A packaging company runs its own transfer stations and pays its own fitters to repair them. It needs a rodless pneumatic slide: a guided carriage, pushed to and fro by compressed air, that carries grippers and trays. Some slides will stand upright. Paper dust settles everywhere. The slide must be greased in place and overhauled with hand keys and spanners. After a jam it must return to work without being taken apart.

The next station stands close behind the far end. It leaves room for a key but not for hoses, so all air must connect at the near end.

This company and others like it will take 1,200 a year. The maker is a small machining shop. Its drills cut no deeper than ten diameters, and it cannot hone long tubes.

| Need | Target or limit |
|---|---|
| Stroke | 200 mm; each end trimmable by at least 8 mm |
| Thrust at 0.6 MPa (pressure times area) | 188 N |
| Load | 12 kg level; 100 N upright |
| Speed | up to 500 mm/s |
| Sag at mid-stroke under 12 kg | at most 0.1 mm |
| Air | works up to 0.7 MPa; bears 1.0 MPa undamaged |
| Length x width | at most 410 x 140 mm |
| Mass | at most 3.5 kg |
| Surroundings | dust, 5 to 60 °C |
| Machine base | four screws on 40 x 305 mm, M5 from above or M6 from below |
| Load face | four M6 on 90 x 50 mm, 46 mm above the base |
| Hose ports | G1/8 |
| Position switches | 4 mm round, on either side |
| Works cost | 280 euros |

## Design

## What the stations ask of it

Thrust sets the bore: 188 N / 0.6 MPa = 313 mm², so 20 mm. At 0.7 MPa the piston pushes with 220 N.

The base holes set the span. They are 305 mm apart and lie 8.5 mm outward of each end plate's inner face, which leaves 288 mm between the plates. Taking off 200 mm of stroke and 1 mm at each end leaves an 86 mm carriage.

Level, the guide bears 120 N. Upright, the drive lifts 100 N plus about 11 N of carriage. The moving parts weigh about 1.2 kg, so 12 kg at 500 mm/s arrives with ½ × 13.2 × 0.5² = 1.65 J.

## Getting thrust out of a closed tube, and guiding it

| Choice | At the brief's limits | Result |
|---|---|---|
| Slotted tube with sealing band | 0.7 MPa on a 4 x 288 mm slot loads the band with 806 N; dust reaches a long rubbing seal | loses on repairs |
| Cable over pulleys | 40 mm pulleys outside the plates: 339 + 80 = 419 mm | too long |
| Magnets through the tube wall | nothing passes the wall; must hold over 220 N | chosen |
| Two profiled rails on a beam | about 2.0 kg in place of 0.9 kg of shafts: 4.1 kg in all | too heavy |
| Two 12 mm shafts | sag 0.14 mm, with the ends taken as hinged | too soft |
| Two 16 mm shafts on ball bushings | sag 60 × 288³ / (48 × 206,000 × 3,099) = 0.05 mm | chosen |

The shafts lie 80 mm apart, either side of the tube, and also tie the plates together.

## A coupling that may let go

Each stack has four N35 ring magnets, 5 mm thick, between five soft steel yokes, 2.5 mm thick. Like poles face each other across the yokes between them, and the outer stack has the reverse order. The radial gap from yoke to yoke is (22.4 − 19) / 2 = 1.7 mm, and the stainless wall takes 0.78 mm of it. I estimate a hold of 270 N cold and 245 N at 60 °C. That is above the 220 N of thrust and twice the upright load.

A stronger magnet grade would hold more, but would also resist being brought back after a slip. The fitter brings the stacks back into register with 0.7 MPa while the carriage stands on its stop. By estimate that takes all the thrust there is, so it must be tested. At 0.6 MPa the 188 N falls short. With the air vented, and the stop and its shock absorber backed out, the fitter must instead lever the carriage after the piston, which the spigot halts, with some 220 − 35 = 185 N; on an upright slide the load comes off first.

The outer stack sits in a sleeve with 0.125 mm of radial play in the carriage. The shafts therefore carry the load, and the thin tube does not.

## Air to the far end without a hose

An outside pipe would be one more thing to snag. Instead one shaft is hollow, with a 7 mm bore that costs 4% of its stiffness. A G1/8 thread in its end leaves 3.1 mm of wall. A hollow stud fixes it to the far plate, and its near end is the hose port.

A 4.8 mm cross drilling leads on to the far chamber. It is 46.5 mm deep, or 9.7 diameters, and a pressed ball closes its mouth. At 500 mm/s its air moves at 314 × 500 / 18.1 = 8.7 m/s, so it does not limit the speed. Neither hose moves.

## Tube and shafts both want to set the length

The shafts set the span. The tube is held between two spigots, and a disc spring behind the near one presses them onto the far seat with about 225 N. Air and seal drag push back with an estimated 87 N at 1.0 MPa.

The spring takes up 0.26 mm of slack or 0.3 mm of excess. Shafts, flanges and seat floors are therefore held to ±0.05 mm and the tube to ±0.1 mm. These add up to ±0.35 mm at worst and ±0.15 mm by root sum of squares. At 60 °C the tube also outgrows the shafts by 300 × (17.3 − 11.5) × 10⁻⁶ × 40 = 0.07 mm. The worst sets thus overrun the spring both ways. Until closer bands are set, each set must be gauged before it is closed, and a misfit given another tube.

## Stopping

An M10 x 1 screw in each plate carries a urethane tip, which meets a ground steel pad. It takes 0.25 J: the bare carriage at 500 mm/s (0.15 J), or 12 kg at 190 mm/s. With about 0.66 mm of squeeze the peak is 2 × (0.25 + 220 × 0.00066) / 0.00066 = 1,200 N.

The stop lies 32 mm off centre and the bushings' centres are 43.4 mm apart. That puts 1,200 × 32 / 43.4 / 2 = 442 N on each bushing, which is rated 774 N. The load's height adds to this, and how tall a load the bushings bear must be worked out before release. A second tapped hole in each plate holds a shock absorber, since 12 kg at 500 mm/s brings over six times what the tip takes. Rated 5 J, it meets the carriage 6.5 mm before the stop does. It takes 1.65 + 220 × 0.0065 = 3.1 J level, or 1.4 + (220 + 111) × 0.0065 = 3.6 J upright. Its mean push is at most 3.6 / 0.0065 = 550 N, and even twice that is below the tip's 1,200 N. When a stop is trimmed, its absorber is screwed in as far.

At full stroke the piston's own rubber bumper would meet the spigot 3 mm after the carriage stops. This is more than the coupling's estimated lag of 2 mm, so thrust holds the carriage on its stop. With a stop screwed well in, the spigot is out of reach and the coupling alone must hold the piston.

## Materials and processes

A die-cast plate would still need every seat bored, and at 1,200 a year its tool is slow to pay back. The cost aim therefore points to extrusions, whose dies are cheap.

| Piece | Material | Process and what it asks |
|---|---|---|
| Near and far plate | 6061-T6 | one extrusion with the foot relief in it; sawn, milled, anodised |
| Carriage | 6063-T6 | three-void extrusion; all bores finished in one set-up |
| Tube | 304 | drawn to bore size, since it cannot be honed; ground outside |
| Spigots, piston ends, sleeve, spacers | 6061-T6 | turned |
| Keeper plates | 6061-T6 | sawn from bar, milled |
| Air stud, piston shaft | 303 | turned |
| Yokes, 12,000 a year | DC01 | stamped, ground to the stack's pitch, plated |
| Wear rings | acetal | turned; 0.2 mm under the drawn bore on the piston |
| Stop screws | 11SMnPb30 | turned, broached, blackened |
| Strike pads | C45 | turned, ground |
| Switch rail | 6063-T6 | extruded, notched, drilled, anodised |
| Label | PET | die-cut |
| Cone, supplied loose | acetal | turned |
| Driver, supplied loose | 11SMnPb30 | turned, flats milled |

Bought: both shafts (chromed, tapped and faced to length), four LM16U bushings, magnets, seals, scrapers, bumpers, stop tips, disc spring, shock absorbers, grease nipples, plug ball, screws and locknuts.

## Building it, and opening it again

1. Build the piston, and the outer stack in its sleeve.
2. Load the carriage from its ends and close each with a keeper plate on two M3 screws.
3. Fit spigot, stud, both shafts and tube to the far plate. A driver screwed into the air shaft's port lets a spanner turn that shaft onto its stud. It stays in until the clamp is closed, and comes with each slide.
4. Insert the piston, then force the carriage on over a cone until the stacks snap into register. The cone comes with each slide.
5. Add the near spigot, spring and near plate. Hold the plate square against the spring, tighten the guide shaft's screw, and close the clamp last.
6. Fit rail, stops and shock absorbers.

Overhaul starts with the rail, which spans both plates, and then runs backwards from the near plate. The driver is tightened in its port before the clamp is opened, so that it can turn the air shaft off its stud. The keeper plates, sunk in the carriage's ends, hold bushings and coupling and come off with a key. Circlips would need pliers, and the bushings' grooves would leave 1.5 mm of metal, less than DIN's 2.1 mm. Thread locker yields to a key or spanner. Two flush nipples in the carriage's far face feed grease between the bushings, whose single seals face the dust.

## Check against the brief

| Target | Verdict |
|---|---|
| Stroke and trim | met: 200 mm, 10 mm at each end; coupling's hold on a trimmed stop to be tested |
| Thrust | met: 188 N; seals and wear rings take some 35 N of it |
| Load | met for 12 kg resting centrally: 120 / 4 = 30 N on each bushing; missed upright until a brake is worked out; stop shock with a tall load, and coupling hold, to be tested |
| Speed | met by estimate: the built-in stops alone allow 12 kg only 190 mm/s, but at 500 mm/s the shock absorbers take 3.1 J level and 3.6 J upright, of their 5 J; to be tested |
| Sag | 0.05 mm from the shafts; bushing play to be tested |
| Air | tube met: 1.0 × 20 / (2 × 0.78) = 13 MPa, where 304 yields at about 205 MPa; seals to be tested |
| Length x width | met: 381 x 126 mm over shock absorbers and rail, of 410 x 140 mm |
| Mass | met by estimate: 3.0 kg of 3.5 kg |
| Dust and 60 °C | scrapers and outward seals fitted; to be tested |
| Base | pattern met as drawn, 40 x 305 mm; the 5.2 mm holes pass M5 with only 0.2 mm to spare, while ISO 2768-m lets their 40 mm spacing stray by 0.3 mm, so they need a closer tolerance; they also leave the M6 threads slightly shallow, so both are to be tested |
| Load face, ports | met: four M6 on 90 x 50 mm, 46 mm above the base; two G1/8 |
| Switches | slot met, 4.2 mm; the one rail fits either side; switching to be tested |
| Near-end air, greasing in place | met: both ports open at the near plate's outer face; with the carriage at the near end, its nipples have 201 mm free before them |
| Overhaul with keys and spanners | open until the cone for refitting the carriage over the tube and the driver for the air shaft are drawn; both are to come with each slide, and the carriage's keeper plates have socket screws |
| Return after a jam | to be tested at 0.7 MPa, with no margin by estimate; missed on air alone at 0.6 MPa: 188 − 35 = 153 N of the 185 N needed, so a lever and its hold on the carriage must be designed |
| Works cost | not costed; shared plate extrusion, extruded carriage and unhoned tube serve it |

Weak spots:

- An upright load sinks when air is lost. Bushings cover the guide shafts all through the carriage, so each upright station must have its own spring-applied, air-released brake, to grip a rod fixed to the load then and when the coupling slips; its trip has to be worked out.
- Above about 0.8 MPa the coupling lets go if the carriage is held short of full stroke, so the machine's regulator must keep the supply to 0.7 MPa.
- The gap between carriage and plate closes under full thrust, so the machine must guard it.

The model that follows has no brake, lever, cone or driver. Next:

1. Prove the brake on an upright station; it holds up release for upright use.
2. Work out how tall a load the bushings bear, run 12 kg at 500 mm/s onto the shock absorbers, and design and try the lever; these hold up every release.
3. Draw the cone and driver, and cost the slide with them, its absorbers and plates.

design.py (build123d, millimetres) builds the pieces and their assembly, and ends with product, the parts list, where each made piece names the folder of its shop programs. Its other words: bodies: what moves as one, the first standing still; joins: how the copies of a body hold; joints: a tree, each at 0 in the pose drawn; flexible: thin and springy; stops: copies that meet at the end of a range; couples: gears, screws, belts and cables; order: each copy with the way it comes from, and how far; show: about six seconds of the product at work; stands: false if it is held, hung or bolted down; mounted: what a wall, door or bench holds; carries: the load of its use; yearly: how many are made in a year; spec: the ratings, loads, sizes and flows of such a product; drives: what moves each axis; tools: tool points with their payload; tolerances: datums, sizes and fits that matter, by piece. Part 1 of 2:

FILE: design.py
"""Magnetically coupled rodless air slide, 20 mm bore, on two ball-bushing shafts.

x runs across the slide, y along the stroke, z up from the mounting face. Round pieces are built about z.
"""
import math

from build123d import *


# Layout
BORE = 20
STROKE = 200
FROM_NEAR_STOP = 50  # where the carriage stands
OVERRUN = 1  # between carriage and plate at each end of the stroke
SHAFT_X, SHAFT_Z = 40, 18
TUBE_Z = 24
STOP_X, STOP_Z = 32, 37
EDGE = 0.5  # chamfer of outer edges and lead-in of seats
BREAK = 0.3  # chamfer of small edges
FINE = 0.2  # chamfer on thin walls
LEAD, LEAD_L = 0.45, 1.5  # the 17 degree lead-in that a seal passes; its mouth is 0.3 wider than the fitted O-ring
SLIP = 0.04  # play of a located fit, off the shaft
SIDES = (-1, 1)

# Threads: major diameter, pitch, tap drill
M3, M5, M6, M8 = (3, 0.5, 2.5), (5, 0.8, 4.2), (6, 1, 5), (8, 1.25, 6.8)
M10_FINE = (10, 1, 9)
G_EIGHTH = (9.728, 0.907, 8.8)  # ISO 228 G1/8 air port
PORT_DEPTH = 8
PORT_LEAD = 0.7  # countersink of the port in the air shaft
RUN_OUT = 2  # pitches of plain hole under a blind thread

# End plates
PLATE_W, PLATE_H, PLATE_T = 120, 45, 25.5
RELIEF_FROM, RELIEF_W, RELIEF_DEPTH = 4, 13.5, 1  # under each plate, from its inner face
MOUNT_X, MOUNT_Y = 20, 8.5
MOUNT_D, MOUNT_TAP = 5.2, 10  # passes M5 from above, takes M6 from below
MOUNT_SINK_D, MOUNT_SINK = 9.5, 5.5
TUBE_SEAT = 12
SHAFT_SEAT = 10
SHAFT_SCREW_D, SHAFT_SINK_D, SHAFT_SINK = 9, 14, 8.3  # for the M8 screws
RAIL_SCREW_Y, RAIL_SCREW_Z, RAIL_TAP = 5, 28.5, 7
SLIT = 1.5
CLAMP_X, CLAMP_Y = 54, 12.5
CLAMP_D, CLAMP_SINK_D, CLAMP_SINK = 5.5, 9, 5.2
AIR_SEAT, STUD_TAP = 4.5, 17.5  # the air shaft's seat and its stud's thread in the far plate
GALLERY_D, GALLERY_DEPTH = 19.5, 23  # air pocket behind the far spigot
RECESS_D, RECESS_W, RECESS_X, RECESS_Z = 19, 5, 6.5, 22.5  # undercut that takes this pocket towards the air shaft
CROSS_Y, CROSS_Z, CROSS_DEPTH = 20.5, 20, 46.5  # drilling past the air shaft's stud, and 2 into that undercut
CROSS_D = 4.8
PLUG_SEAT_D, PLUG_D = 5, 5.1  # reamed mouth of that drilling and its ball, as much larger
PLUG_SEAT = 6

# Carriage
CARRIAGE_L, CARRIAGE_W, CARRIAGE_BOTTOM, CARRIAGE_TOP = 86, 117, 2, 46
TOP_BEVEL, BOTTOM_BEVEL = 3.5, 5
GROOVE_FROM, GROOVE_TO, GROOVE_DEPTH = 15, 30.5, 1  # floor of the two top grooves
LOAD_X, LOAD_Y, LOAD_TAP = 45, 25, 10
STACK_BORE = 32
# A keeper plate, sunk in a slot across each end, holds bushings and coupling; its M3 screws need only a key
KEEPER_W, KEEPER_H, KEEPER_T = 55.6, 12, 5
KEEPER_SLOT, KEEPER_PLAY = 12.2, 0.1  # the slot's height; end play of what the plates hold
KEEPER_SCREW_X, KEEPER_TAP = 20.4, 9
KEEPER_HOLE, KEEPER_SINK_D, KEEPER_SINK = 3.4, 6, 3.2
BUSH_ROOM_D = 28.4  # in the keeper plates, round the bushings' ends
PAD_D, PAD_L, PAD_PRESS, PAD_LEAD = 6, 6, 0.04, 1
PAD_DRILL = 5.8  # the pads' depth, and the two in the far face
GREASE_X, GREASE_Z = 24, 29  # nipples in the far face, in seats like the pads'
GREASE_D, GREASE_DEPTH = 5, 45  # drilling behind each nipple
NOTCH_X, NOTCH_Z, NOTCH_D = 33, 22.5, 20  # opens that drilling to the channel of the bush spacer
# A switch magnet lies behind each side, poled along the stroke. In the rail's slot it gives 6.6 mT, and side lobes
# of 1.3: a switch of 2.5 mT closes once, for 8 of travel
SWITCH_MAGNET_X, SWITCH_MAGNET_D, SWITCH_MAGNET_T = 54, 5, 3
POCKET_D, POCKET_DEPTH = 5.2, (CARRIAGE_L + SWITCH_MAGNET_T) / 2  # drilled from the far face
LABEL_L, LABEL_H, LABEL_T, LABEL_Z = 54, 20, 0.2, 23
SPAN = STROKE + CARRIAGE_L + 2 * OVERRUN  # between the plates
CARRIAGE_Y = FROM_NEAR_STOP - STROKE / 2

# Guide: bought linear shafts, and ball bushings LM16U in H7 bores, held by the keeper plates.
# Each bushing has one seal, which faces outward: grease enters its open end from the spacer, and leaves under the seal's lip
SHAFT_D, SHAFT_G6 = 16, 15.99
SHAFT_TAP = 16
AIR_BORE, AIR_TAP = 7, 12  # the hollow shaft is tapped G1/8 at both ends
STUD_IN_SHAFT, STUD_IN_PLATE = 10.5, 11.5  # hollow stud between that shaft and the far plate
STUD_L = STUD_IN_SHAFT + STUD_IN_PLATE
BUSH_D, BUSH_L = 28, 37
BUSH_RACE_D, BUSH_CAGE_D, BUSH_SEAL = 22, 19, 3  # its inside, and the length that a seal takes
BUSH_SPACER_D, BUSH_SPACER_BORE, BUSH_SPACER_L = 27.8, 22, 6.4
CHANNEL_D, CHANNEL_W, GREASE_HOLE = 25.8, 2.5, 2  # grease way in the spacer
BUSH_END = BUSH_SPACER_L / 2 + BUSH_L  # from the middle of the carriage

# Tube and spigots
TUBE_D = 21.6  # its bore stays as drawn, being too long for the grinder to hone
TUBE_EDGE = 0.1  # outside chamfer, which leaves the end a land
SPIGOT_FLANGE, SPIGOT_BORE = 6, 8
SPIGOT_CUP_D, SPIGOT_CUP = 13, 8  # room for the piston's head
BORE_PLAY = 0.2  # of what lies in the drawn bore: its tolerance, and acetal's growth at 60 C
SPIGOT_NOSE_D = BORE - BORE_PLAY
TUBE_L = SPAN + 2 * (TUBE_SEAT - SPIGOT_FLANGE)
# The shafts set the span. A disc spring DIN 2093 C 20 behind the near spigot holds spigots and tube on the far seat's floor
# with 225 N (130 N with the lengths 0.2 short); air and seal drag push back with 87 N at 1.0 MPa. It lies still
SPRING_D, SPRING_BORE, SPRING_T, SPRING_FREE, SPRING_FITTED = 20, 10.2, 0.5, 1.15, 0.8
SPRING_POCKET_D, SPRING_FLOOR = 20.3, TUBE_SEAT + SPRING_FITTED
NEAR_SEAT = SPRING_FLOOR - SPRING_T
SPAN_BAND, TUBE_BAND = 0.05, 0.1  # plus or minus, on what sets the spring's height: shafts, flanges and seat floors; the tube
CORD, GLAND_W, GLAND_DEPTH = 1.5, 2, 1.2  # O-ring grooves, 20% squeeze
PLATE_GLAND, TUBE_GLAND = 2, 9  # where the spigot's grooves start
PLATE_RING, TUBE_RING, SHAFT_RING = 19, 17.5, 11  # O-ring bores
SHAFT_GLAND_D = SHAFT_RING + 2 * CORD  # face seal under the air shaft's end

# Coupling: like poles face across each yoke, and the outer stack has the reverse order.
# It lags 2 under the 220 N of thrust at 0.7 MPa, and lets go at a lag of 3.5, with 270 N (245 N at 60 C): over twice
# the carriage with its upright load of 100 N. Once slipped it catches 15 out of register, and 185 N and the seals' drag
# bring it back: 0.7 MPa, with the carriage on its stop. With all play on one side, the yokes still clear the tube
MAGNETS, MAGNET_T, YOKE_T = 4, 5, 2.5
PITCH = MAGNET_T + YOKE_T
STACK_L = MAGNETS * PITCH + YOKE_T
INNER_YOKE_D, INNER_MAGNET_D, INNER_HOLE = 19, 18.5, 6.5
OUTER_D, OUTER_YOKE_HOLE, OUTER_MAGNET_HOLE = 29.8, 22.4, 22.6
SLEEVE_D, SLEEVE_BORE = 31.75, 30  # it floats in the carriage, so that the tube bears no load
RUNNING = 0.1  # play of the outer wear rings, on the tube and in the sleeve
OUTER_RING_D, OUTER_RING_BORE, OUTER_RING_L = SLEEVE_BORE - RUNNING, TUBE_D - SLIP + RUNNING, 12
SCRAPER_D, SCRAPER_L = 26.5, 3
STACK_SPACER_D, STACK_SPACER_BORE = 31.7, 23.5
STACK_PLAY = 0.5  # end play in the sleeve: each magnet may be 0.1 too thick
SLEEVE_L = STACK_L + 2 * OUTER_RING_L + STACK_PLAY
STACK_SPACER_T = CARRIAGE_L / 2 - KEEPER_T - KEEPER_PLAY - SLEEVE_L / 2  # reaches to the keeper plate

# Piston
ROD_D, ROD_PILOT, ROD_THREAD, ROD_RELIEF_D, ROD_RELIEF = 6.35, 2.5, 8, 3.8, 1.6
PISTON_D, PISTON_L = 19.4, 14
PILOT_D, PILOT_DEPTH, PISTON_TAP = 6.4, 3, 12
RING_SEAT_D, RING_SEAT_L, RING_L = 17, 6, 5.9
PISTON_RING_D = BORE - BORE_PLAY
SEAL_ROOT, SEAL_FROM, SEAL_SLOT, SEAL_H = 14, 8, 3, 2.4
NECK_D, HEAD_D, HEAD_L, HEAD_AF = 9, 12, 3, 10
BUMPER_D, BUMPER_T = 18, 3
BUMPER_GAP = 3  # more than the coupling's lag and play, so that full thrust holds the carriage on its stop; less than the 3.5 at which it slips
SPIGOT_L = TUBE_SEAT + OVERRUN + CARRIAGE_L / 2 - (STACK_L / 2 + PISTON_L + BUMPER_T) - BUMPER_GAP

# Stops
STOP_OUT = 15  # beyond the plate
SOCKET_AF, SOCKET_DEPTH = 5, 5
SOCKET_PILOT = 6.5  # room for the broach's chips
# The urethane tip stands OVERRUN proud of the plate, in a plain counterbore. 0.25 J and full thrust squeeze it by 0.66 (17%)
# with 1200 N, and swell its waist to 9.6; squeezed flush, it is 10.35 across and still clear of the wall
TIP_D, TIP_T = 8.4, 4
TIP_ROOM_D, TIP_ROOM = 10.5, 4
TIP_STEM_D, TIP_STEM, TIP_HOLE = 4, 5, 6
BARB_D, BARB_L, BARB_GROOVE_D = 4.8, 2, 5  # on the end of the tip's stem
STOP_L = STOP_OUT + PLATE_T + OVERRUN - TIP_T
NUT_AF, NUT_T = 16, 5
# Shock absorber beside each stop, M10 x 1, drawn with its rod pressed home. The stop halts the carriage SHOCK_SPARE before that
SHOCK_L, SHOCK_SPARE = 47, 0.5
SHOCK_HEAD_D, SHOCK_HEAD_L = 5, 3
SHOCK_OUT = SHOCK_L + SHOCK_SPARE - PLATE_T - OVERRUN  # beyond the plate

# Switch rail
RAIL_W, RAIL_H, RAIL_Z = 6, 14, 25.3
RAIL_L = SPAN + 4 * RAIL_SCREW_Y
RAIL_WEB, RAIL_NOTCH, RAIL_HOLE = 2.5, 6.35, 3.4  # the screws' heads lie in notches
RAIL_HOLES = [(end * (SPAN / 2 + RAIL_SCREW_Y), RAIL_SCREW_Z - RAIL_Z) for end in SIDES]
SLOT_D, SLOT_MOUTH, SLOT_IN, SLOT_Z = 4.2, 3, 3.6, 10.4  # C-slot for 4 mm round cylinder switches
RAIL_CORNER = 0.4

UP, DOWN, RIGHT, LEFT, FAR, NEAR = (0, 0, 1), (0, 0, -1), (1, 0, 0), (-1, 0, 0), (0, 1, 0), (0, -1, 0)
STANDING = (Align.CENTER, Align.CENTER, Align.MIN)
HANGING = (Align.CENTER, Align.CENTER, Align.MAX)


def on_face(way, *points):
    """Places on a face that looks that way."""
    return Locations(*[Plane(point, z_dir=way).location for point in points])


def seat(d, depth, lead=EDGE, length=None):
    """A hole with a chamfered mouth, at 45 degrees unless its length is given."""
    Hole(d / 2, depth)
    Cone(d / 2, d / 2 + lead, length or lead, align=HANGING, mode=Mode.SUBTRACT)


def thread_lead(thread):
    return thread[1] / 5


def drilled(thread, depth):
    """How deep the hole for a blind thread goes."""
    return depth + RUN_OUT * thread[1]


def tapped(thread, depth, blind=True):
    """A tapped hole, plain at its major diameter."""
    seat(thread[0], depth, thread_lead(thread))
    if blind:
        Hole(thread[2] / 2, drilled(thread, depth))


def hexagon(across_flats):
    with BuildSketch() as flat:
        RegularPolygon(across_flats / 2, 6, major_radius=False)
    return flat.sketch


def half_section(points):
    """The section (radius, z) of a round piece."""
    with BuildSketch(Plane.XZ) as section:
        Polygon(*points, align=None)
    return section.sketch


def ring(outer, inner, length, edge=0):
    with BuildPart() as piece:
        with BuildSketch():
            Circle(outer / 2)
            Circle(inner / 2, mode=Mode.SUBTRACT)
        extrude(amount=length)
        if edge:
            chamfer(piece.edges().filter_by(GeomType.CIRCLE), edge)
    return piece.part


def groove(root, start, width):
    """Cuts a groove round the outside of a round piece."""
    with Locations((0, 0, start)):
        add(ring(2 * STACK_BORE, root, width), mode=Mode.SUBTRACT)


# Frame

def plate_outline(way, stock=0):
    """The plates' extruded section (y, z). way: +1 or -1, from the inner face outward; stock is left under the feet."""
    points = [(EDGE + stock, -stock), (RELIEF_FROM - stock, -stock), (RELIEF_FROM + RELIEF_DEPTH, RELIEF_DEPTH),
              (RELIEF_FROM + RELIEF_W - RELIEF_DEPTH, RELIEF_DEPTH), (RELIEF_FROM + RELIEF_W + stock, -stock),
              (PLATE_T - EDGE - stock, -stock), (PLATE_T, EDGE), (PLATE_T, PLATE_H - EDGE),
              (PLATE_T - EDGE, PLATE_H), (EDGE, PLATE_H), (0, PLATE_H - EDGE), (0, EDGE)]
    return [(way * y, z) for y, z in points][::way]


def plate_blank(way):
    """What both end plates share. The origin is at the foot of the inner face."""
    inward, outward, back = (0, -way, 0), (0, way, 0), way * PLATE_T
    with BuildPart() as plate:
        with BuildSketch(Plane.YZ):
            Polygon(*plate_outline(way), align=None)
        extrude(amount=PLATE_W / 2, both=True)
        ends = plate.faces().sort_by(Axis.X)
        chamfer(ends[0].edges() + ends[-1].edges(), EDGE)
        with on_face(UP, *[(side * MOUNT_X, way * MOUNT_Y, PLATE_H) for side in SIDES]):
            seat(MOUNT_SINK_D, MOUNT_SINK)
            Hole(MOUNT_D / 2, PLATE_H)
        with on_face(DOWN, *[(side * MOUNT_X, way * MOUNT_Y, RELIEF_DEPTH) for side in SIDES]):
            tapped(M6, MOUNT_TAP, blind=False)
        with on_face(inward, (0, 0, TUBE_Z)):
            seat(TUBE_D, TUBE_SEAT, LEAD, LEAD_L)
        with on_face(inward, (-SHAFT_X, 0, SHAFT_Z)):
            seat(SHAFT_D, SHAFT_SEAT)
        with on_face(outward, (-SHAFT_X, back, SHAFT_Z)):
            seat(SHAFT_SINK_D, SHAFT_SINK)
            Hole(SHAFT_SCREW_D / 2, PLATE_T)
        for face, y in ((inward, 0), (outward, back)):  # one for the stop screw, one for the shock absorber
            with on_face(face, *[(side * STOP_X, y, STOP_Z) for side in SIDES]):
                tapped(M10_FINE, PLATE_T, blind=False)
        with on_face(inward, (STOP_X, 0, STOP_Z)):  # room for the stop's tip to swell
            seat(TIP_ROOM_D, TIP_ROOM, BREAK)
        for side in SIDES:  # the switch rail fits either side
            with on_face((side, 0, 0), (side * PLATE_W / 2, way * RAIL_SCREW_Y, RAIL_SCREW_Z)):
                tapped(M3, RAIL_TAP)
    return plate.part


def make_near_plate():
    notch = (SLIT + 2 * EDGE) / math.sqrt(2)
    with BuildPart() as plate:
        add(plate_blank(-1))
        with on_face(NEAR, (0, -PLATE_T, TUBE_Z)):  # port of the near chamber
            tapped(G_EIGHTH, PORT_DEPTH, blind=False)
            Hole(G_EIGHTH[2] / 2, PLATE_T)
        with on_face(FAR, (0, 0, TUBE_Z)):  # room for the disc spring
            Hole(TUBE_D / 2, NEAR_SEAT)
            Hole(SPRING_POCKET_D / 2, SPRING_FLOOR)
        for face, y in ((FAR, 0), (NEAR, -PLATE_T)):  # split clamp for the air shaft
            with on_face(face, (SHAFT_X, y, SHAFT_Z)):
                seat(SHAFT_D, PLATE_T)
        with Locations((PLATE_W / 2, -PLATE_T / 2, SHAFT_Z)):
            Box(PLATE_W - 2 * SHAFT_X, 2 * PLATE_T, SLIT, mode=Mode.SUBTRACT)
            Box(notch, 2 * PLATE_T, notch, rotation=(0, 45, 0), mode=Mode.SUBTRACT)
            with Locations(*[(0, side * PLATE_T / 2) for side in SIDES]):
                Box(PLATE_W - 2 * SHAFT_X, notch, notch, rotation=(45, 0, 0), mode=Mode.SUBTRACT)
        with on_face(UP, (CLAMP_X, -CLAMP_Y, PLATE_H)):
            seat(CLAMP_SINK_D, CLAMP_SINK)
            Hole(CLAMP_D / 2, PLATE_H - SHAFT_Z)
        with on_face(DOWN, (CLAMP_X, -CLAMP_Y, RELIEF_DEPTH)):
            tapped(M5, SHAFT_Z - RELIEF_DEPTH, blind=False)
    return plate.part


def make_far_plate():
    with BuildPart() as plate:
        add(plate_blank(1))
        with on_face(NEAR, (SHAFT_X, 0, SHAFT_Z)):  # the air shaft's seat, its O-ring and its stud
            seat(SHAFT_D, AIR_SEAT)
            Hole(SHAFT_GLAND_D / 2, AIR_SEAT + GLAND_DEPTH)
            Hole(G_EIGHTH[0] / 2, STUD_TAP)
            Hole(G_EIGHTH[2] / 2, GALLERY_DEPTH)
        with on_face(NEAR, (0, 0, TUBE_Z)):
            Hole(GALLERY_D / 2, GALLERY_DEPTH)
        with BuildSketch(Plane.XZ.offset(-GALLERY_DEPTH)):
            SlotArc(Edge.make_line((0, TUBE_Z), (RECESS_X, RECESS_Z)), RECESS_D)
        extrude(amount=RECESS_W, mode=Mode.SUBTRACT)
        with on_face(RIGHT, (PLATE_W / 2, CROSS_Y, CROSS_Z)):
            Hole(CROSS_D / 2, CROSS_DEPTH)
            Hole(PLUG_SEAT_D / 2, PLUG_SEAT)
    return plate.part


def make_tube():
    with BuildPart() as tube:
        outer, inner = (TUBE_D - SLIP) / 2, BORE / 2
        revolve(half_section([(inner + LEAD, 0), (outer - TUBE_EDGE, 0), (outer, TUBE_EDGE), (outer, TUBE_L - TUBE_EDGE), (outer - TUBE_EDGE, TUBE_L),
                              (inner + LEAD, TUBE_L), (inner, TUBE_L - LEAD_L), (inner, LEAD_L)]), Axis.Z)
    return tube.part


def make_spigot():
    """Closes the tube. z = 0 lies on the floor of the far plate's seat, or on the disc spring."""
    flange, nose, bore = (TUBE_D - SLIP) / 2, SPIGOT_NOSE_D / 2, SPIGOT_BORE / 2
    with BuildPart() as spigot:
        revolve(half_section([(bore, 0), (flange - BREAK, 0), (flange, BREAK), (flange, SPIGOT_FLANGE), (nose, SPIGOT_FLANGE),
                              (nose, SPIGOT_L - EDGE), (nose - EDGE, SPIGOT_L), (bore, SPIGOT_L)]), Axis.Z)
        with on_face(UP, (0, 0, SPIGOT_L)):
            seat(SPIGOT_CUP_D, SPIGOT_CUP, BREAK)
        groove(TUBE_D - 2 * GLAND_DEPTH, PLATE_GLAND, GLAND_W)
        groove(BORE - 2 * GLAND_DEPTH, TUBE_GLAND, GLAND_W)
    return spigot.part


def make_air_stud():
    """Threaded G1/8 from end to end, and hollow for the far chamber's air. z = 0 is the end with the socket."""
    with BuildPart() as stud:
        Cylinder(G_EIGHTH[0] / 2, STUD_L, align=STANDING)
        chamfer(stud.edges().filter_by(GeomType.CIRCLE), EDGE)
        extrude(hexagon(SOCKET_AF), SOCKET_DEPTH, mode=Mode.SUBTRACT)
        with on_face(UP, (0, 0, STUD_L)):
            seat(SOCKET_AF, STUD_L, BREAK)
    return stud.part


def rail_section():
    """In x (outward is -x) and z, from the lower edge of the face that lies on the plates."""
    with BuildSketch(Plane.XZ) as section:
        Rectangle(RAIL_W, RAIL_H, align=(Align.MAX, Align.MIN))
        fillet(section.vertices(), RAIL_CORNER)
        with Locations((-SLOT_IN, SLOT_Z)):
            Circle(SLOT_D / 2, mode=Mode.SUBTRACT)
            Rectangle(RAIL_W, SLOT_MOUTH, align=(Align.MAX, Align.CENTER), mode=Mode.SUBTRACT)
    return section.sketch


def make_switch_rail():
    with BuildPart() as rail:
        extrude(rail_section(), RAIL_L / 2, both=True)
        with BuildSketch(Plane.YZ.offset(-RAIL_WEB)):
            for y, z in RAIL_HOLES:
                SlotCenterPoint((y, 0), (y, z), RAIL_NOTCH)
        extrude(amount=-RAIL_W, mode=Mode.SUBTRACT)
        with on_face(RIGHT, *[(0, y, z) for y, z in RAIL_HOLES]):
            Hole(RAIL_HOLE / 2, RAIL_W)
    return rail.part


def make_stop_screw():
    """z = 0 is the end with the socket; the tip's barb snaps into the other."""
    with BuildPart() as screw:
        Cylinder(M10_FINE[0] / 2, STOP_L, align=STANDING)
        chamfer(screw.edges().filter_by(GeomType.CIRCLE), EDGE)
        extrude(hexagon(SOCKET_AF), SOCKET_DEPTH, mode=Mode.SUBTRACT)
        with on_face(DOWN, (0, 0, 0)):
            Hole(SOCKET_AF / 2, SOCKET_PILOT)
        with on_face(UP, (0, 0, STOP_L)):
            seat(TIP_STEM_D, TIP_HOLE, BREAK)
        with Locations((0, 0, STOP_L - TIP_STEM)):
            Cylinder(BARB_GROOVE_D / 2, BARB_L, align=STANDING, mode=Mode.SUBTRACT)
    return screw.part


# Carriage

def carriage_outline(stock=0):
    """The carriage's extruded section (x, z); stock is left on the load face."""
    side, top, floor = CARRIAGE_W / 2, CARRIAGE_TOP + stock, CARRIAGE_TOP - GROOVE_DEPTH
    half = [(side - BOTTOM_BEVEL, CARRIAGE_BOTTOM), (side, CARRIAGE_BOTTOM + BOTTOM_BEVEL), (side, CARRIAGE_TOP - TOP_BEVEL),
            (side - TOP_BEVEL - stock, top), (GROOVE_TO + top - floor, top), (GROOVE_TO, floor), (GROOVE_FROM, floor), (GROOVE_FROM - top + floor, top)]
    return half + [(-x, z) for x, z in reversed(half)]


CARRIAGE_BORES = [(-SHAFT_X, SHAFT_Z, BUSH_D), (0, TUBE_Z, STACK_BORE), (SHAFT_X, SHAFT_Z, BUSH_D)]  # x, z, diameter
PADS, NIPPLES = [(side * STOP_X, STOP_Z) for side in SIDES], [(side * GREASE_X, GREASE_Z) for side in SIDES]
PRESS_SEATS = {-1: PADS, 1: PADS + NIPPLES}  # x, z in the near and the far face
POCKETS = [(side * SWITCH_MAGNET_X, RAIL_Z + SLOT_Z) for side in SIDES]


def make_carriage():
    """The origin is on the mounting face, under the middle."""
    with BuildPart() as carriage:
        with BuildSketch(Plane.XZ):
            Polygon(*carriage_outline(), align=None)
        extrude(amount=CARRIAGE_L / 2, both=True)
        ends = carriage.faces().sort_by(Axis.Y)
        chamfer(ends[0].edges() + ends[-1].edges(), EDGE)
        for end in SIDES:
            way, face = (0, end, 0), end * CARRIAGE_L / 2
            for x, z, bore in CARRIAGE_BORES:
                with on_face(way, (x, face, z)):
                    seat(bore, CARRIAGE_L, BREAK)
            with Locations((0, face, SHAFT_Z)):  # slot for the keeper plate, from one bushing's bore to the other's
                Box(2 * SHAFT_X, 2 * KEEPER_T, KEEPER_SLOT, mode=Mode.SUBTRACT)
            with on_face(way, *[(side * KEEPER_SCREW_X, face - end * KEEPER_T, SHAFT_Z) for side in SIDES]):
                tapped(M3, KEEPER_TAP)
            with on_face(way, *[(x, face, z) for x, z in PRESS_SEATS[end]]):
                seat(PAD_D, PAD_L - EDGE, BREAK)
                Hole(PAD_DRILL / 2, PAD_L)
        with Locations((0, 0, CARRIAGE_TOP)), GridLocations(2 * LOAD_X, 2 * LOAD_Y, 2, 2):
            tapped(M6, LOAD_TAP)
        with on_face(FAR, *[(x, CARRIAGE_L / 2, z) for x, z in NIPPLES]):
            Hole(GREASE_D / 2, GREASE_DEPTH)
        with on_face(FAR, *[(side * NOTCH_X, 0, NOTCH_Z) for side in SIDES]):
            Cylinder(NOTCH_D / 2, CHANNEL_W, mode=Mode.SUBTRACT)
        with on_face(FAR, *[(x, CARRIAGE_L / 2, z) for x, z in POCKETS]):
            seat(POCKET_D, POCKET_DEPTH, BREAK)
    return carriage.part


def make_strike_pad():
    """z = 0 is the end that is pressed in."""
    r = (PAD_D + PAD_PRESS) / 2
    with BuildPart() as pad:
        revolve(half_section([(0, 0), (r - BREAK, 0), (r, PAD_LEAD), (r, PAD_L - BREAK), (r - BREAK, PAD_L), (0, PAD_L)]), Axis.Z)
    return pad.part


def make_bush_spacer():
    with BuildPart() as spacer:
        add(ring(BUSH_SPACER_D, BUSH_SPACER_BORE, BUSH_SPACER_L, BREAK))
        groove(CHANNEL_D, (BUSH_SPACER_L - CHANNEL_W) / 2, CHANNEL_W)
        with on_face(RIGHT, (0, 0, BUSH_SPACER_L / 2)):
            Hole(GREASE_HOLE / 2)
    return spacer.part


def make_magnet_sleeve():
    return ring(SLEEVE_D, SLEEVE_BORE, SLEEVE_L, FINE)


def make_outer_yoke():
    return ring(OUTER_D, OUTER_YOKE_HOLE, YOKE_T)


def make_outer_wear_ring():
    """z = 0 lies on the stack; the scraper sits in the other end."""
    with BuildPart() as wear_ring:
        add(ring(OUTER_RING_D, OUTER_RING_BORE, OUTER_RING_L, BREAK))
        with on_face(UP, (0, 0, OUTER_RING_L)):
            seat(SCRAPER_D, SCRAPER_L, BREAK)
    return wear_ring.part


def make_stack_spacer():
    return ring(STACK_SPACER_D, STACK_SPACER_BORE, STACK_SPACER_T, BREAK)


def make_keeper_plate():
    """z = 0 lies on the floor of the carriage's slot, and the origin on the tube's axis; y is up."""
    drop = SHAFT_Z - TUBE_Z
    with BuildPart() as keeper:
        with BuildSketch():
            Circle(STACK_SPACER_D / 2)
            with Locations((0, drop)):
                Rectangle(KEEPER_W, KEEPER_H)
            Circle(STACK_SPACER_BORE / 2, mode=Mode.SUBTRACT)
        extrude(amount=KEEPER_T)
        with Locations(*[(side * SHAFT_X, drop, 0) for side in SIDES]):  # room for the bushings' ends
            Cylinder(BUSH_ROOM_D / 2, BUSH_END + KEEPER_PLAY - CARRIAGE_L / 2 + KEEPER_T, align=STANDING, mode=Mode.SUBTRACT)
        with on_face(UP, *[(side * KEEPER_SCREW_X, drop, KEEPER_T) for side in SIDES]):
            seat(KEEPER_SINK_D, KEEPER_SINK, BREAK)
            Hole(KEEPER_HOLE / 2, KEEPER_T)
    return keeper.part


def make_label():
    with BuildPart() as label:
        with BuildSketch():
            RectangleRounded(LABEL_L, LABEL_H, EDGE)
        extrude(amount=LABEL_T)
    return label.part


# Piston

ROD_SHOULDER = STACK_L / 2 + ROD_PILOT
ROD_END = ROD_SHOULDER + ROD_THREAD


def make_piston_shaft():
    with BuildPart() as shaft:
        Cylinder(ROD_D / 2, 2 * ROD_SHOULDER)
        chamfer(shaft.edges().filter_by(GeomType.CIRCLE), BREAK)
        Cylinder(M5[0] / 2, 2 * ROD_END)
        ends = shaft.edges().filter_by(GeomType.CIRCLE).sort_by(Axis.Z)
        chamfer([ends[0], ends[-1]], EDGE)
        groove(ROD_RELIEF_D, ROD_SHOULDER, ROD_RELIEF)
        groove(ROD_RELIEF_D, -ROD_SHOULDER - ROD_RELIEF, ROD_RELIEF)
    return shaft.part


PISTON_END_L = PISTON_L + BUMPER_T + HEAD_L


def make_piston_end():
    """z = 0 clamps the stack. From there: wear ring, seal, bumper, and a head with spanner flats."""
    boss, land, head = (RING_SEAT_D - SLIP) / 2, PISTON_D / 2, HEAD_D / 2
    with BuildPart() as end:
        revolve(half_section([(0, 0), (boss - BREAK, 0), (boss, BREAK), (boss, RING_SEAT_L), (land, RING_SEAT_L), (land, PISTON_L - EDGE),
                              (land - EDGE, PISTON_L), (head, PISTON_L), (head, PISTON_END_L - EDGE), (head - EDGE, PISTON_END_L), (0, PISTON_END_L)]), Axis.Z)
        groove(SEAL_ROOT, SEAL_FROM, SEAL_SLOT)
        groove(NECK_D, PISTON_L, BUMPER_T)
        with Locations(*[(0, side * (HEAD_AF + HEAD_D) / 2, PISTON_END_L) for side in SIDES]):
            Box(HEAD_D, HEAD_D, HEAD_L + EDGE, align=HANGING, mode=Mode.SUBTRACT)
        with on_face(DOWN, (0, 0, 0)):
            seat(PILOT_D, PILOT_DEPTH, BREAK)
            tapped(M5, PISTON_TAP)
    return end.part


def make_inner_yoke():
    return ring(INNER_YOKE_D, INNER_HOLE, YOKE_T)


def make_piston_wear_ring():
    return ring(PISTON_RING_D, RING_SEAT_D, RING_L, BREAK)


# Bought parts

GUIDE_L = SPAN + 2 * SHAFT_SEAT
AIR_L = PLATE_T + SPAN + AIR_SEAT


def make_guide_shaft():
    with BuildPart() as shaft:
        Cylinder(SHAFT_G6 / 2, GUIDE_L, align=STANDING)
        chamfer(shaft.edges().filter_by(GeomType.CIRCLE), EDGE)
        for way, z in ((DOWN, 0), (UP, GUIDE_L)):
            with on_face(way, (0, 0, z)):
                tapped(M8, SHAFT_TAP)
    return shaft.part


def make_air_shaft():
    """The hollow guide shaft. Its ends are alike: one is the far chamber's port, the other takes the stud."""
    with BuildPart() as shaft:
        Cylinder(SHAFT_G6 / 2, AIR_L, align=STANDING)
        chamfer(shaft.edges().filter_by(GeomType.CIRCLE), EDGE)
        Hole(AIR_BORE / 2)
        for way, z in ((DOWN, 0), (UP, AIR_L)):
            with on_face(way, (0, 0, z)):
                seat(G_EIGHTH[0], AIR_TAP, PORT_LEAD)
                Hole(G_EIGHTH[2] / 2, drilled(G_EIGHTH, AIR_TAP))
    return shaft.part


def make_ball_bush():
    """Open at z = 0, towards the spacer, and sealed at the other end."""
    with BuildPart() as bush:  # sleeve, cage, balls and seal as one solid
        add(ring(BUSH_D, SHAFT_D + SLIP, BUSH_L, EDGE))
        for start in (5.25, BUSH_L - 6.85):  # its own ring grooves
            groove(BUSH_D - 1, start, 1.6)
        with on_face(UP, (0, 0, BUSH_L)):  # the seal lies a little inside the sleeve
            Hole(11.6, 0.8)
        with on_face(DOWN, (0, 0, 0)):  # no seal here
            Hole(BUSH_RACE_D / 2, BUSH_SEAL)
        add(ring(BUSH_RACE_D, BUSH_CAGE_D, BUSH_L - BUSH_SEAL), mode=Mode.SUBTRACT)  # the balls' room, open to the grease
    return bush.part


def make_disc_spring():
    """Its outer edge stands on z = 0. It is drawn at its free height, and so into the spigot that it presses on."""
    outer, inner = SPRING_D / 2, SPRING_BORE / 2
    with BuildPart() as disc:
        revolve(half_section([(outer, 0), (outer, SPRING_T), (inner, SPRING_FREE), (inner, SPRING_FREE - SPRING_T)]), Axis.Z)
    return disc.part


def make_shock_absorber():
    """z = 0 is the outer end; the rod's head, at the other, is pressed home."""
    with BuildPart() as absorber:
        Cylinder(M10_FINE[0] / 2, SHOCK_L - SHOCK_HEAD_L, align=STANDING)
        chamfer(absorber.edges().filter_by(GeomType.CIRCLE), EDGE)
        with Locations((0, 0, SHOCK_L - SHOCK_HEAD_L)):
            Cylinder(SHOCK_HEAD_D / 2, SHOCK_HEAD_L, align=STANDING)
    return absorber.part


def make_cap_screw(d, length, head, key):
    """ISO 4762."""
    with BuildPart() as screw:
        Cylinder(head / 2, d, align=STANDING)
        chamfer(screw.edges().sort_by(Axis.Z)[-1], d / 20)
        Cylinder(d / 2, length, align=HANGING)
        chamfer(screw.edges().sort_by(Axis.Z)[0], min(0.12 * d, 0.6))
        extrude(Pos(0, 0, d) * hexagon(key), -0.55 * d, mode=Mode.SUBTRACT)
    return screw.part


def make_locknut():
    """ISO 4035."""
    flat, corner, bore = NUT_AF / 2, NUT_AF / 2 + 1.3, M10_FINE[0] / 2
    with BuildPart() as nut:
        extrude(hexagon(NUT_AF), NUT_T)
        revolve(half_section([(bore, 0), (flat, 0), (corner, 0.8), (corner, NUT_T - 0.8), (flat, NUT_T), (bore, NUT_T)]), Axis.Z, mode=Mode.INTERSECT)
    return nut.part


def make_o_ring(bore):
    with BuildPart() as o_ring:
        Torus((bore + CORD) / 2, CORD / 2)
    return o_ring.part


def make_piston_seal():
    """U-cup with its heel on z = 0; its lips are drawn into the bore and the groove that they press on."""
    root, bore = SEAL_ROOT / 2, BORE / 2
    middle = (root + bore) / 2
    with BuildPart() as cup:
        revolve(half_section([(root, 0), (bore - 0.4, 0), (bore + 0.3, SEAL_H - 0.4), (bore - 0.4, SEAL_H), (middle, SEAL_H / 2),
                              (root + 0.5, SEAL_H), (root - 0.2, SEAL_H - 0.4)]), Axis.Z)
    return cup.part


def make_scraper():
    """Its lip, at z = SCRAPER_L, is drawn into the tube that it wipes."""
    tube, outer = TUBE_D / 2, SCRAPER_D / 2
    with BuildPart() as scraper:
        revolve(half_section([(tube + 0.4, 0), (outer, 0), (outer, SCRAPER_L), (outer - 1.1, SCRAPER_L), (outer - 1.2, SCRAPER_L / 2),
                              (tube + 0.4, SCRAPER_L), (tube - 0.2, SCRAPER_L - 0.2), (tube + 0.4, SCRAPER_L / 2)]), Axis.Z)
    return scraper.part


def make_stop_tip():
    with BuildPart() as tip:
        Cylinder(TIP_D / 2, TIP_T, align=STANDING)
        chamfer(tip.edges().sort_by(Axis.Z)[-1], BREAK)
        Cylinder(TIP_STEM_D / 2, TIP_STEM - BARB_L, align=HANGING)
        with Locations((0, 0, -TIP_STEM)):
            Cone(TIP_STEM_D / 2 - EDGE, BARB_D / 2, BARB_L, align=STANDING)
    return tip.part


def make_grease_nipple():
    """Press-in flush nipple, as large as a strike pad."""
    with BuildPart() as nipple:  # its ball valve is left out
        add(make_strike_pad())
        with on_face(UP, (0, 0, PAD_L)):
            seat(2.5, PAD_L, EDGE)
    return nipple.part


def make_plug_ball():
    with BuildPart() as ball:
        Sphere(PLUG_D / 2)
    return ball.part


def make_switch_magnet():
    with BuildPart() as magnet:
        Cylinder(SWITCH_MAGNET_D / 2, SWITCH_MAGNET_T, align=STANDING)
        chamfer(magnet.edges().filter_by(GeomType.CIRCLE), FINE)
    return magnet.part


def along(x, y, z, way=1, turn=0):
    """Lays a round piece along the stroke, its z towards the far (+1) or the near (-1) plate, turned about its own axis."""
    return Location((x, y, z), (-90 * way, 0, turn))


def on_tube(y, way=1, turn=0):
    """On the tube's axis, y from the middle of the carriage."""
    return along(0, CARRIAGE_Y + y, TUBE_Z, way, turn)

if __name__ == "__main__":
    near_plate, far_plate, carriage, tube, spigot = make_near_plate(), make_far_plate(), make_carriage(), make_tube(), make_spigot()
    guide_shaft, air_shaft, switch_rail, stop_screw = make_guide_shaft(), make_air_shaft(), make_switch_rail(), make_stop_screw()
    strike_pad, bush_spacer, magnet_sleeve, stack_spacer = make_strike_pad(), make_bush_spacer(), make_magnet_sleeve(), make_stack_spacer()
    outer_yoke, outer_wear_ring, label = make_outer_yoke(), make_outer_wear_ring(), make_label()
    piston_shaft, piston_end, inner_yoke, piston_wear_ring = make_piston_shaft(), make_piston_end(), make_inner_yoke(), make_piston_wear_ring()
    inner_magnet, outer_magnet = ring(INNER_MAGNET_D, INNER_HOLE, MAGNET_T, BREAK), ring(OUTER_D, OUTER_MAGNET_HOLE, MAGNET_T, BREAK)
    ball_bush, keeper_plate, keeper_screw = make_ball_bush(), make_keeper_plate(), make_cap_screw(3, 10, 5.5, 2.5)
    shaft_screw, clamp_screw, rail_screw = make_cap_screw(8, 20, 13, 6), make_cap_screw(5, 30, 8.5, 4), make_cap_screw(3, 8, 5.5, 2.5)
    plate_ring, tube_ring, shaft_ring = make_o_ring(PLATE_RING), make_o_ring(TUBE_RING), make_o_ring(SHAFT_RING)
    piston_seal, bumper, scraper = make_piston_seal(), ring(BUMPER_D, NECK_D, BUMPER_T, BREAK), make_scraper()
    locknut, stop_tip, grease_nipple, shock_absorber = make_locknut(), make_stop_tip(), make_grease_nipple(), make_shock_absorber()
    air_stud, disc_spring, switch_magnet = make_air_stud(), make_disc_spring(), make_switch_magnet()

    inside, outside, stack = SPAN / 2, SPAN / 2 + PLATE_T, STACK_L / 2
    gland = inside + TUBE_SEAT - GLAND_W / 2
    corners = [(side, end) for side in SIDES for end in SIDES]

    assembly = Compound(children=[
        Location((0, inside, 0)) * far_plate,  # Far plate-1
        Location((0, -inside, 0)) * near_plate,  # Near plate-1
        along(0, -TUBE_L / 2, TUBE_Z) * tube,  # Tube-1
        *[along(0, end * (inside + TUBE_SEAT), TUBE_Z, -end) * spigot for end in SIDES],  # Spigot
        *[along(0, end * (gland - PLATE_GLAND), TUBE_Z) * plate_ring for end in SIDES],  # Plate O-ring
        *[along(0, end * (gland - TUBE_GLAND), TUBE_Z) * tube_ring for end in SIDES],  # Tube O-ring
        along(0, -inside - SPRING_FLOOR, TUBE_Z) * disc_spring,  # Disc spring-1
        along(-SHAFT_X, -GUIDE_L / 2, SHAFT_Z) * guide_shaft,  # Guide shaft-1
        *[along(-SHAFT_X, end * (outside - SHAFT_SINK), SHAFT_Z, end, 30) * shaft_screw for end in SIDES],  # Shaft screw
        along(SHAFT_X, -outside, SHAFT_Z) * air_shaft,  # Air shaft-1
        along(SHAFT_X, inside + AIR_SEAT - STUD_IN_SHAFT, SHAFT_Z) * air_stud,  # Air stud-1
        along(SHAFT_X, inside + AIR_SEAT + GLAND_DEPTH / 2, SHAFT_Z) * shaft_ring,  # Shaft O-ring-1
        Location((CLAMP_X, -inside - CLAMP_Y, PLATE_H - CLAMP_SINK), (0, 0, 40)) * clamp_screw,  # Clamp screw-1
        Location((PLATE_W / 2 - PLUG_D / 2, inside + CROSS_Y, CROSS_Z)) * make_plug_ball(),  # Plug ball-1
        Location((-PLATE_W / 2, 0, RAIL_Z)) * switch_rail,  # Switch rail-1
        *[Location((-PLATE_W / 2 - RAIL_WEB, end * (inside + RAIL_SCREW_Y), RAIL_SCREW_Z), (0, -90, 0)) * rail_screw for end in SIDES],  # Rail screw
        *[along(STOP_X, end * (outside + STOP_OUT), STOP_Z, -end, 30) * stop_screw for end in SIDES],  # Stop screw
        *[along(STOP_X, end * (inside - OVERRUN + TIP_T), STOP_Z, -end) * stop_tip for end in SIDES],  # Stop tip
        *[along(-STOP_X, end * (outside + SHOCK_OUT), STOP_Z, -end) * shock_absorber for end in SIDES],  # Shock absorber
        *[along(side * STOP_X, end * outside, STOP_Z, end) * locknut for side, end in corners],  # Locknut

        Location((0, CARRIAGE_Y, 0)) * carriage,  # Carriage-1
        *[along(side * SHAFT_X, CARRIAGE_Y + end * BUSH_SPACER_L / 2, SHAFT_Z, end) * ball_bush for side, end in corners],  # Ball bush
        *[along(side * SHAFT_X, CARRIAGE_Y - BUSH_SPACER_L / 2, SHAFT_Z) * bush_spacer for side in SIDES],  # Bush spacer
        *[along(side * KEEPER_SCREW_X, CARRIAGE_Y + end * (CARRIAGE_L / 2 - KEEPER_SINK), SHAFT_Z, end) * keeper_screw for side, end in corners],  # Keeper screw
        *[along(side * STOP_X, CARRIAGE_Y + end * (CARRIAGE_L / 2 - PAD_L), STOP_Z, end) * strike_pad for side, end in corners],  # Strike pad
        *[along(x, CARRIAGE_Y + CARRIAGE_L / 2 - PAD_L, z) * grease_nipple for x, z in NIPPLES],  # Grease nipple
        *[along(x, CARRIAGE_Y + CARRIAGE_L / 2 - POCKET_DEPTH, z) * switch_magnet for x, z in POCKETS],  # Switch magnet
        Location((CARRIAGE_W / 2, CARRIAGE_Y, LABEL_Z), (90, 90, 0)) * label,  # Label-1
        on_tube(-SLEEVE_L / 2) * magnet_sleeve,  # Magnet sleeve-1
        *[on_tube(k * PITCH - stack) * outer_yoke for k in range(MAGNETS + 1)],  # Outer yoke
        *[on_tube(k * PITCH - stack + YOKE_T) * outer_magnet for k in range(MAGNETS)],  # Outer magnet
        *[on_tube(end * stack, end) * outer_wear_ring for end in SIDES],  # Outer wear ring
        *[on_tube(end * (stack + OUTER_RING_L - SCRAPER_L), end) * scraper for end in SIDES],  # Scraper
        *[on_tube(end * SLEEVE_L / 2, end) * stack_spacer for end in SIDES],  # Stack spacer
        *[on_tube(end * (CARRIAGE_L / 2 - KEEPER_T), end, 90 + 90 * end) * keeper_plate for end in SIDES],  # Keeper plate

        on_tube(0) * piston_shaft,  # Piston shaft-1
        *[on_tube(k * PITCH - stack) * inner_yoke for k in range(MAGNETS + 1)],  # Inner yoke
        *[on_tube(k * PITCH - stack + YOKE_T) * inner_magnet for k in range(MAGNETS)],  # Inner magnet
        *[on_tube(end * stack, end) * piston_end for end in SIDES],  # Piston end
        *[on_tube(end * (stack + RING_SEAT_L - RING_L), end) * piston_wear_ring for end in SIDES],  # Piston wear ring
        *[on_tube(end * (stack + SEAL_FROM), end) * piston_seal for end in SIDES],  # Piston seal
        *[on_tube(end * (stack + PISTON_L), end) * bumper for end in SIDES],  # Piston bumper
    ])


def copies(name, *numbers):
    return [f"{name}-{n}" for n in numbers or (1, 2)]


def made(name, material, finish, **more):
    return {name: {"folder": name.lower().replace(" ", "_"), "material": material, "finish": finish, **more}}


def thread(size, male, start, end):
    return {"male": male, "d": size[0], "pitch": size[1], "from": start, "to": end}


def put(names, way, travel):
    return {"put": [names] if isinstance(names, str) else names, "from": way, "travel": travel}


def stacked(kind):
    """Yokes and magnets in turn, from the near end of a stack."""
    return [f"{kind} {'magnet' if k % 2 else 'yoke'}-{k // 2 + 1}" for k in range(2 * MAGNETS + 1)]


def held(*faces, band=SPAN_BAND, **more):
    """Faces that keep their distance from the datum face closely, because they set the disc spring's height."""
    return {"general": "ISO 2768-mK", **more, "features": [{"at": face, "place": band} for face in faces]}


def plate_datums(way):
    """The floor that the guide shaft stands on, then the seats of that shaft and of the tube."""
    return [[-SHAFT_X, way * SHAFT_SEAT, SHAFT_Z + SHAFT_SINK_D / 2], [-SHAFT_X, way * SHAFT_SEAT / 2, SHAFT_Z], [0, way * TUBE_SEAT / 2, TUBE_Z]]


def thrust(megapascal):
    return round(megapascal * math.pi * BORE ** 2 / 4)


ANODISED = "#e4e4ea anodised aluminium"
TRAVEL = [-FROM_NEAR_STOP, STROKE - FROM_NEAR_STOP]
FOUR = (1, 2, 3, 4)
FACED = f"faced to length +-{SPAN_BAND}"
TUBE_LAND = round(BORE / 2 + LEAD + TUBE_EDGE, 2)  # a radius on the tube's end face

product = {
    "name": "Rodless pneumatic slide, magnetically coupled, 20 x 200",
    "yearly": 1200,
    "pieces": {
        **made("Near plate", "aluminium 6061-T6", ANODISED, threads=[thread(M10_FINE, False, [STOP_X, -TIP_ROOM, STOP_Z], [STOP_X, -PLATE_T, STOP_Z]),
                                                                     thread(M10_FINE, False, [-STOP_X, 0, STOP_Z], [-STOP_X, -PLATE_T, STOP_Z])]),
        **made("Far plate", "aluminium 6061-T6", ANODISED, threads=[thread(M10_FINE, False, [STOP_X, TIP_ROOM, STOP_Z], [STOP_X, PLATE_T, STOP_Z]),
                                                                    thread(M10_FINE, False, [-STOP_X, 0, STOP_Z], [-STOP_X, PLATE_T, STOP_Z]),
                                                                    thread(G_EIGHTH, False, [SHAFT_X, AIR_SEAT + GLAND_DEPTH, SHAFT_Z], [SHAFT_X, STUD_TAP, SHAFT_Z])]),
        **made("Carriage", "aluminium 6063-T6", ANODISED),
        **made("Tube", "stainless steel 304", "polished stainless steel"),
        **made("Spigot", "aluminium 6061-T6", "aluminium"),
        **made("Air stud", "stainless steel 303", "stainless steel", threads=[thread(G_EIGHTH, True, [0, 0, 0], [0, 0, STUD_L])]),
        **made("Switch rail", "aluminium 6063-T6", "#9a9a9c anodised aluminium"),
        **made("Stop screw", "free-cutting steel 11SMnPb30", "blackened steel", threads=[thread(M10_FINE, True, [0, 0, 0], [0, 0, STOP_L])]),
        **made("Strike pad", "steel C45", "ground steel"),
        **made("Bush spacer", "aluminium 6061-T6", "aluminium"),
        **made("Magnet sleeve", "aluminium 6061-T6", "aluminium"),
        **made("Stack spacer", "aluminium 6061-T6", "black anodised aluminium"),
        **made("Keeper plate", "aluminium 6061-T6", "aluminium"),
        **made("Outer yoke", "steel DC01", "zinc steel"),
        **made("Inner yoke", "steel DC01", "zinc steel"),
        **made("Outer wear ring", "acetal (POM)", "black plastic"),
        **made("Piston wear ring", "acetal (POM)", "black plastic"),
        **made("Piston shaft", "stainless steel 303", "stainless steel",
               threads=[thread(M5, True, [0, 0, end * (ROD_SHOULDER + ROD_RELIEF)], [0, 0, end * ROD_END]) for end in SIDES]),
        **made("Piston end", "aluminium 6061-T6", "aluminium", threads=[thread(M5, False, [0, 0, PILOT_DEPTH], [0, 0, PISTON_TAP])]),
        **made("Label", "PET", "#d0d0d0 plastic"),
        "Guide shaft": {"bought": f"linear shaft {SHAFT_D} x {GUIDE_L}, g6, induction hardened to 60 HRC, ground, hard chromed, both ends tapped M8, {FACED}",
                        "material": "hardened shaft steel", "finish": "chrome", "grams": 472,
                        "threads": [thread(M8, False, [0, 0, 0], [0, 0, SHAFT_TAP]), thread(M8, False, [0, 0, GUIDE_L], [0, 0, GUIDE_L - SHAFT_TAP])]},
        "Air shaft": {"bought": f"hollow linear shaft {SHAFT_D} x {AIR_BORE} x {AIR_L:g}, g6, induction hardened to 60 HRC, ground, hard chromed, both ends tapped G1/8, {FACED}",
                      "material": "hardened shaft steel", "finish": "chrome", "grams": 398,
                      "threads": [thread(G_EIGHTH, False, [0, 0, 0], [0, 0, AIR_TAP]), thread(G_EIGHTH, False, [0, 0, AIR_L], [0, 0, AIR_L - AIR_TAP])]},
        "Disc spring": {"bought": "disc spring DIN 2093 C, 20 x 10.2 x 0.5, 254 N", "material": "spring steel 51CrV4", "finish": "phosphated, dark grey", "grams": 0.91, "flexible": True},
        "Ball bush": {"bought": "linear ball bush 16 x 28 x 37, LM16U, sealed at one end only, 774 N", "material": "bearing steel", "finish": "ground steel", "grams": 69},
        "Shock absorber": {"bought": f"shock absorber M10 x 1, self-adjusting, stroke 7, 5 J, {SHOCK_L} long with its rod pressed home",
                           "material": "steel", "finish": "blackened steel", "grams": 25,
                           "threads": [thread(M10_FINE, True, [0, 0, 0], [0, 0, SHOCK_L - SHOCK_HEAD_L])]},
        "Inner magnet": {"bought": "ring magnet 18.5 x 6.5 x 5, magnetised along, neodymium N35", "material": "neodymium", "finish": "nickel", "grams": 8.8},
        "Outer magnet": {"bought": "ring magnet 29.8 x 22.6 x 5, magnetised along, neodymium N35", "material": "neodymium", "finish": "nickel", "grams": 11.2},
        "Switch magnet": {"bought": f"MAGNET {SWITCH_MAGNET_D}x{SWITCH_MAGNET_T}"},
        "Piston seal": {"bought": "pneumatic piston seal 20 x 14 x 2.4, U-cup, NBR, 10 bar", "material": "rubber NBR", "finish": "black rubber", "grams": 0.4},
        "Piston bumper": {"bought": "cylinder bumper ring 18 x 9 x 3, NBR", "material": "rubber NBR", "finish": "black rubber", "grams": 0.7},
        "Scraper": {"bought": "scraper ring 21.6 x 26.5 x 3, polyurethane", "material": "TPU", "finish": "black rubber", "grams": 0.5},
        "Stop tip": {"bought": "push-in bumper 8.4 x 4, barbed stem 4, polyurethane 50 Shore D", "material": "TPU", "finish": "black rubber", "grams": 0.35},
        "Plate O-ring": {"bought": f"ORING {PLATE_RING}x{CORD}", "material": "rubber NBR"},
        "Tube O-ring": {"bought": f"ORING {TUBE_RING}x{CORD}", "material": "rubber NBR"},
        "Shaft O-ring": {"bought": f"ORING {SHAFT_RING}x{CORD}", "material": "rubber NBR"},
        "Grease nipple": {"bought": "flush grease nipple 6 x 6, press-in", "material": "steel", "finish": "zinc steel", "grams": 1},
        "Plug ball": {"bought": f"BALL {PLUG_D}"},
        "Shaft screw": {"bought": "ISO4762 M8x20", "finish": "nickel"},
        "Clamp screw": {"bought": "ISO4762 M5x30", "finish": "nickel"},
        "Rail screw": {"bought": "ISO4762 M3x8", "finish": "nickel"},
        "Keeper screw": {"bought": "ISO4762 M3x10", "finish": "nickel"},
        "Locknut": {"bought": "ISO4035 M10x1", "finish": "nickel"},
    },
    "tolerances": {
        "Tube": held([TUBE_LAND, 0, TUBE_L], band=TUBE_BAND),  # from its other end
        "Spigot": held([TUBE_LAND, 0, SPIGOT_FLANGE], datums=[[SPRING_BORE / 2, 0, 0]]),
        "Near plate": held([SPRING_BORE / 2, -SPRING_FLOOR, TUBE_Z], [TUBE_LAND, -NEAR_SEAT, TUBE_Z], datums=plate_datums(-1)),
        "Far plate": held([TUBE_LAND, TUBE_SEAT, TUBE_Z], [SHAFT_X + SHAFT_D / 2 - EDGE, AIR_SEAT, SHAFT_Z], datums=plate_datums(1)),
    },
    "bodies": {
        "frame": ["Far plate-1"],
        "carriage": ["Carriage-1", "Label-1", "Magnet sleeve-1", *stacked("Outer"), *copies("Switch magnet"),
                     *copies("Ball bush", *FOUR), *copies("Keeper screw", *FOUR), *copies("Strike pad", *FOUR), *copies("Bush spacer"), *copies("Grease nipple"),
                     *copies("Outer wear ring"), *copies("Scraper"), *copies("Stack spacer"), *copies("Keeper plate")],
        "piston": ["Piston shaft-1", *stacked("Inner"), *copies("Piston end"), *copies("Piston wear ring"), *copies("Piston seal"), *copies("Piston bumper")],
    },
    "joins": [
        ["Air shaft-1", "Near plate-1", "clamp"],  # which also keeps it from unscrewing off its stud
        ["Plug ball-1", "Far plate-1", "press"],  # 0.1 tight in a reamed seat, wet with sealant
        *[[tip, screw, "snap"] for tip, screw in zip(copies("Stop tip"), copies("Stop screw"))],
        *[[pressed, "Carriage-1", "press"] for pressed in copies("Strike pad", *FOUR) + copies("Grease nipple")],
        *[[magnet, "Carriage-1", "glue"] for magnet in copies("Switch magnet")],
        ["Label-1", "Carriage-1", "glue"],
        # Thread locker, which a spanner or key undoes
        *[[end, "Piston shaft-1", "glue"] for end in copies("Piston end")],
        *[[screw, "Guide shaft-1", "glue"] for screw in copies("Shaft screw")],
        *[[screw, "Carriage-1", "glue"] for screw in copies("Keeper screw", *FOUR)],
        ["Air stud-1", "Far plate-1", "glue"], ["Rail screw-1", "Near plate-1", "glue"], ["Rail screw-2", "Far plate-1", "glue"],
    ],
    "joints": [
        {"name": "stroke", "type": "slide", "on": "frame", "moves": "carriage", "at": [SHAFT_X, CARRIAGE_Y, SHAFT_Z], "axis": FAR, "range": TRAVEL},
        {"name": "piston", "type": "slide", "on": "frame", "moves": "piston", "at": [0, CARRIAGE_Y, TUBE_Z], "axis": FAR,
         "range": [TRAVEL[0] - BUMPER_GAP, TRAVEL[1] + BUMPER_GAP]},  # from spigot to spigot; it is also free to turn
    ],
    # The piston leads: its magnets drag the carriage's through the tube's wall, spring a little and let go under overload.
    "couples": [{"follows": "piston", "drive": "stroke", "ratio": 1, "between": ["Inner magnet-1", "Outer magnet-1"]}],
    # Each stop screws in by up to 10. Its tip takes 0.25 J: the bare carriage at 500 mm/s, or 12 kg at 190 mm/s.
    # More goes into the shock absorbers, which meet the carriage 6.5 before the stops do. The gap closes under full thrust, so the host machine guards it.
    "stops": [{"joint": "stroke", "at": TRAVEL[0], "between": ["Strike pad-3", "Stop tip-1"]},
              {"joint": "stroke", "at": TRAVEL[1], "between": ["Strike pad-4", "Stop tip-2"]}],
    # Supply: filtered air at 0.2 to 0.7 MPa, from the host machine's 5/2 valve, flow controls and dump valve.
    # Tube and seals bear the label's 1.0 MPa, but from about 0.8 the coupling lets go if the carriage is held short of its full stroke.
    # Outward: G1/8 in the near plate, near spigot, near chamber.
    # Back: G1/8 in the air shaft, its bore, the stud, the far plate's cross drilling, far spigot, far chamber.
    # The slide has no electrics, brake or encoder; the user's switches slide into the rail from its ends and sense the magnet on that side.
    # Thrust is pressure times area, as cylinders are sold; seals and wear rings take some 35 N of it
    "drives": [{"joint": "stroke", "by": ["Tube-1", "Piston end-1"], "rated": thrust(0.6), "peak": thrust(0.7), "speed": 500, "brake": False}],
    "tools": [{"on": "Carriage-1", "at": [0, CARRIAGE_Y, CARRIAGE_TOP], "payload_kg": 12}],
    "carries": [{"on": ["Carriage-1"], "newtons": 120}],
    "order": [
        {"group": "piston", "steps": [
            {"put": ["Piston end-1"]}, put("Piston wear ring-1", FAR, 30), put("Piston shaft-1", FAR, 30),
            *[put(name, FAR, 60) for name in stacked("Inner")],
            put("Piston wear ring-2", FAR, 30), put("Piston end-2", FAR, 30),
            put("Piston seal-1", NEAR, 20), put("Piston seal-2", FAR, 20), put("Piston bumper-1", NEAR, 15), put("Piston bumper-2", FAR, 15)]},
        {"group": "coupling", "steps": [
            {"put": ["Magnet sleeve-1"]}, put("Outer wear ring-1", NEAR, 20),
            *[put(name, FAR, 60) for name in stacked("Outer")],
            put("Outer wear ring-2", FAR, 20), put("Scraper-1", NEAR, 10), put("Scraper-2", FAR, 10)]},
        {"group": "carriage", "steps": [
            {"put": ["Carriage-1"]}, put(copies("Strike pad", 1, 3), NEAR, 15), put(copies("Strike pad", 2, 4), FAR, 15), put(copies("Grease nipple"), FAR, 15),
            put("Keeper plate-1", NEAR, 20), put(copies("Keeper screw", 1, 3), NEAR, 20),
            put("Stack spacer-1", FAR, 90), put("@coupling", FAR, 90), put("Stack spacer-2", FAR, 30),
            put(copies("Ball bush", 1, 3), FAR, 90), put(copies("Bush spacer"), FAR, 60), put(copies("Ball bush", 2, 4), FAR, 50),  # open ends to the spacers
            put("Keeper plate-2", FAR, 20), put(copies("Keeper screw", 2, 4), FAR, 20), put(copies("Switch magnet"), FAR, 50), put("Label-1", RIGHT, 10)]},
        *[{"group": f"spigot {n}", "steps": [{"put": [f"Spigot-{n}"]}, put(f"Plate O-ring-{n}", out, 10), put(f"Tube O-ring-{n}", back, 20)]}
          for n, out, back in ((1, NEAR, FAR), (2, FAR, NEAR))],
        {"group": "near plate", "steps": [{"put": ["Near plate-1"]}, put("Disc spring-1", FAR, 20)]},  # grease keeps it in its pocket
        *[{"group": f"stop {n}", "steps": [{"put": [f"Stop screw-{n}"]}, put(f"Stop tip-{n}", way, 10)]} for n, way in ((1, FAR), (2, NEAR))],
        {"put": ["Far plate-1"]}, put("Plug ball-1", RIGHT, 10), put("@spigot 2", NEAR, 30),
        # The air shaft is turned home on its stud by a driver screwed into its port, which comes out once the clamp is shut
        put("Air stud-1", NEAR, 25), put("Shaft O-ring-1", NEAR, 20), put("Air shaft-1", NEAR, 20),
        put("Guide shaft-1", NEAR, 20), put("Shaft screw-2", FAR, 30), put("Tube-1", NEAR, 30),
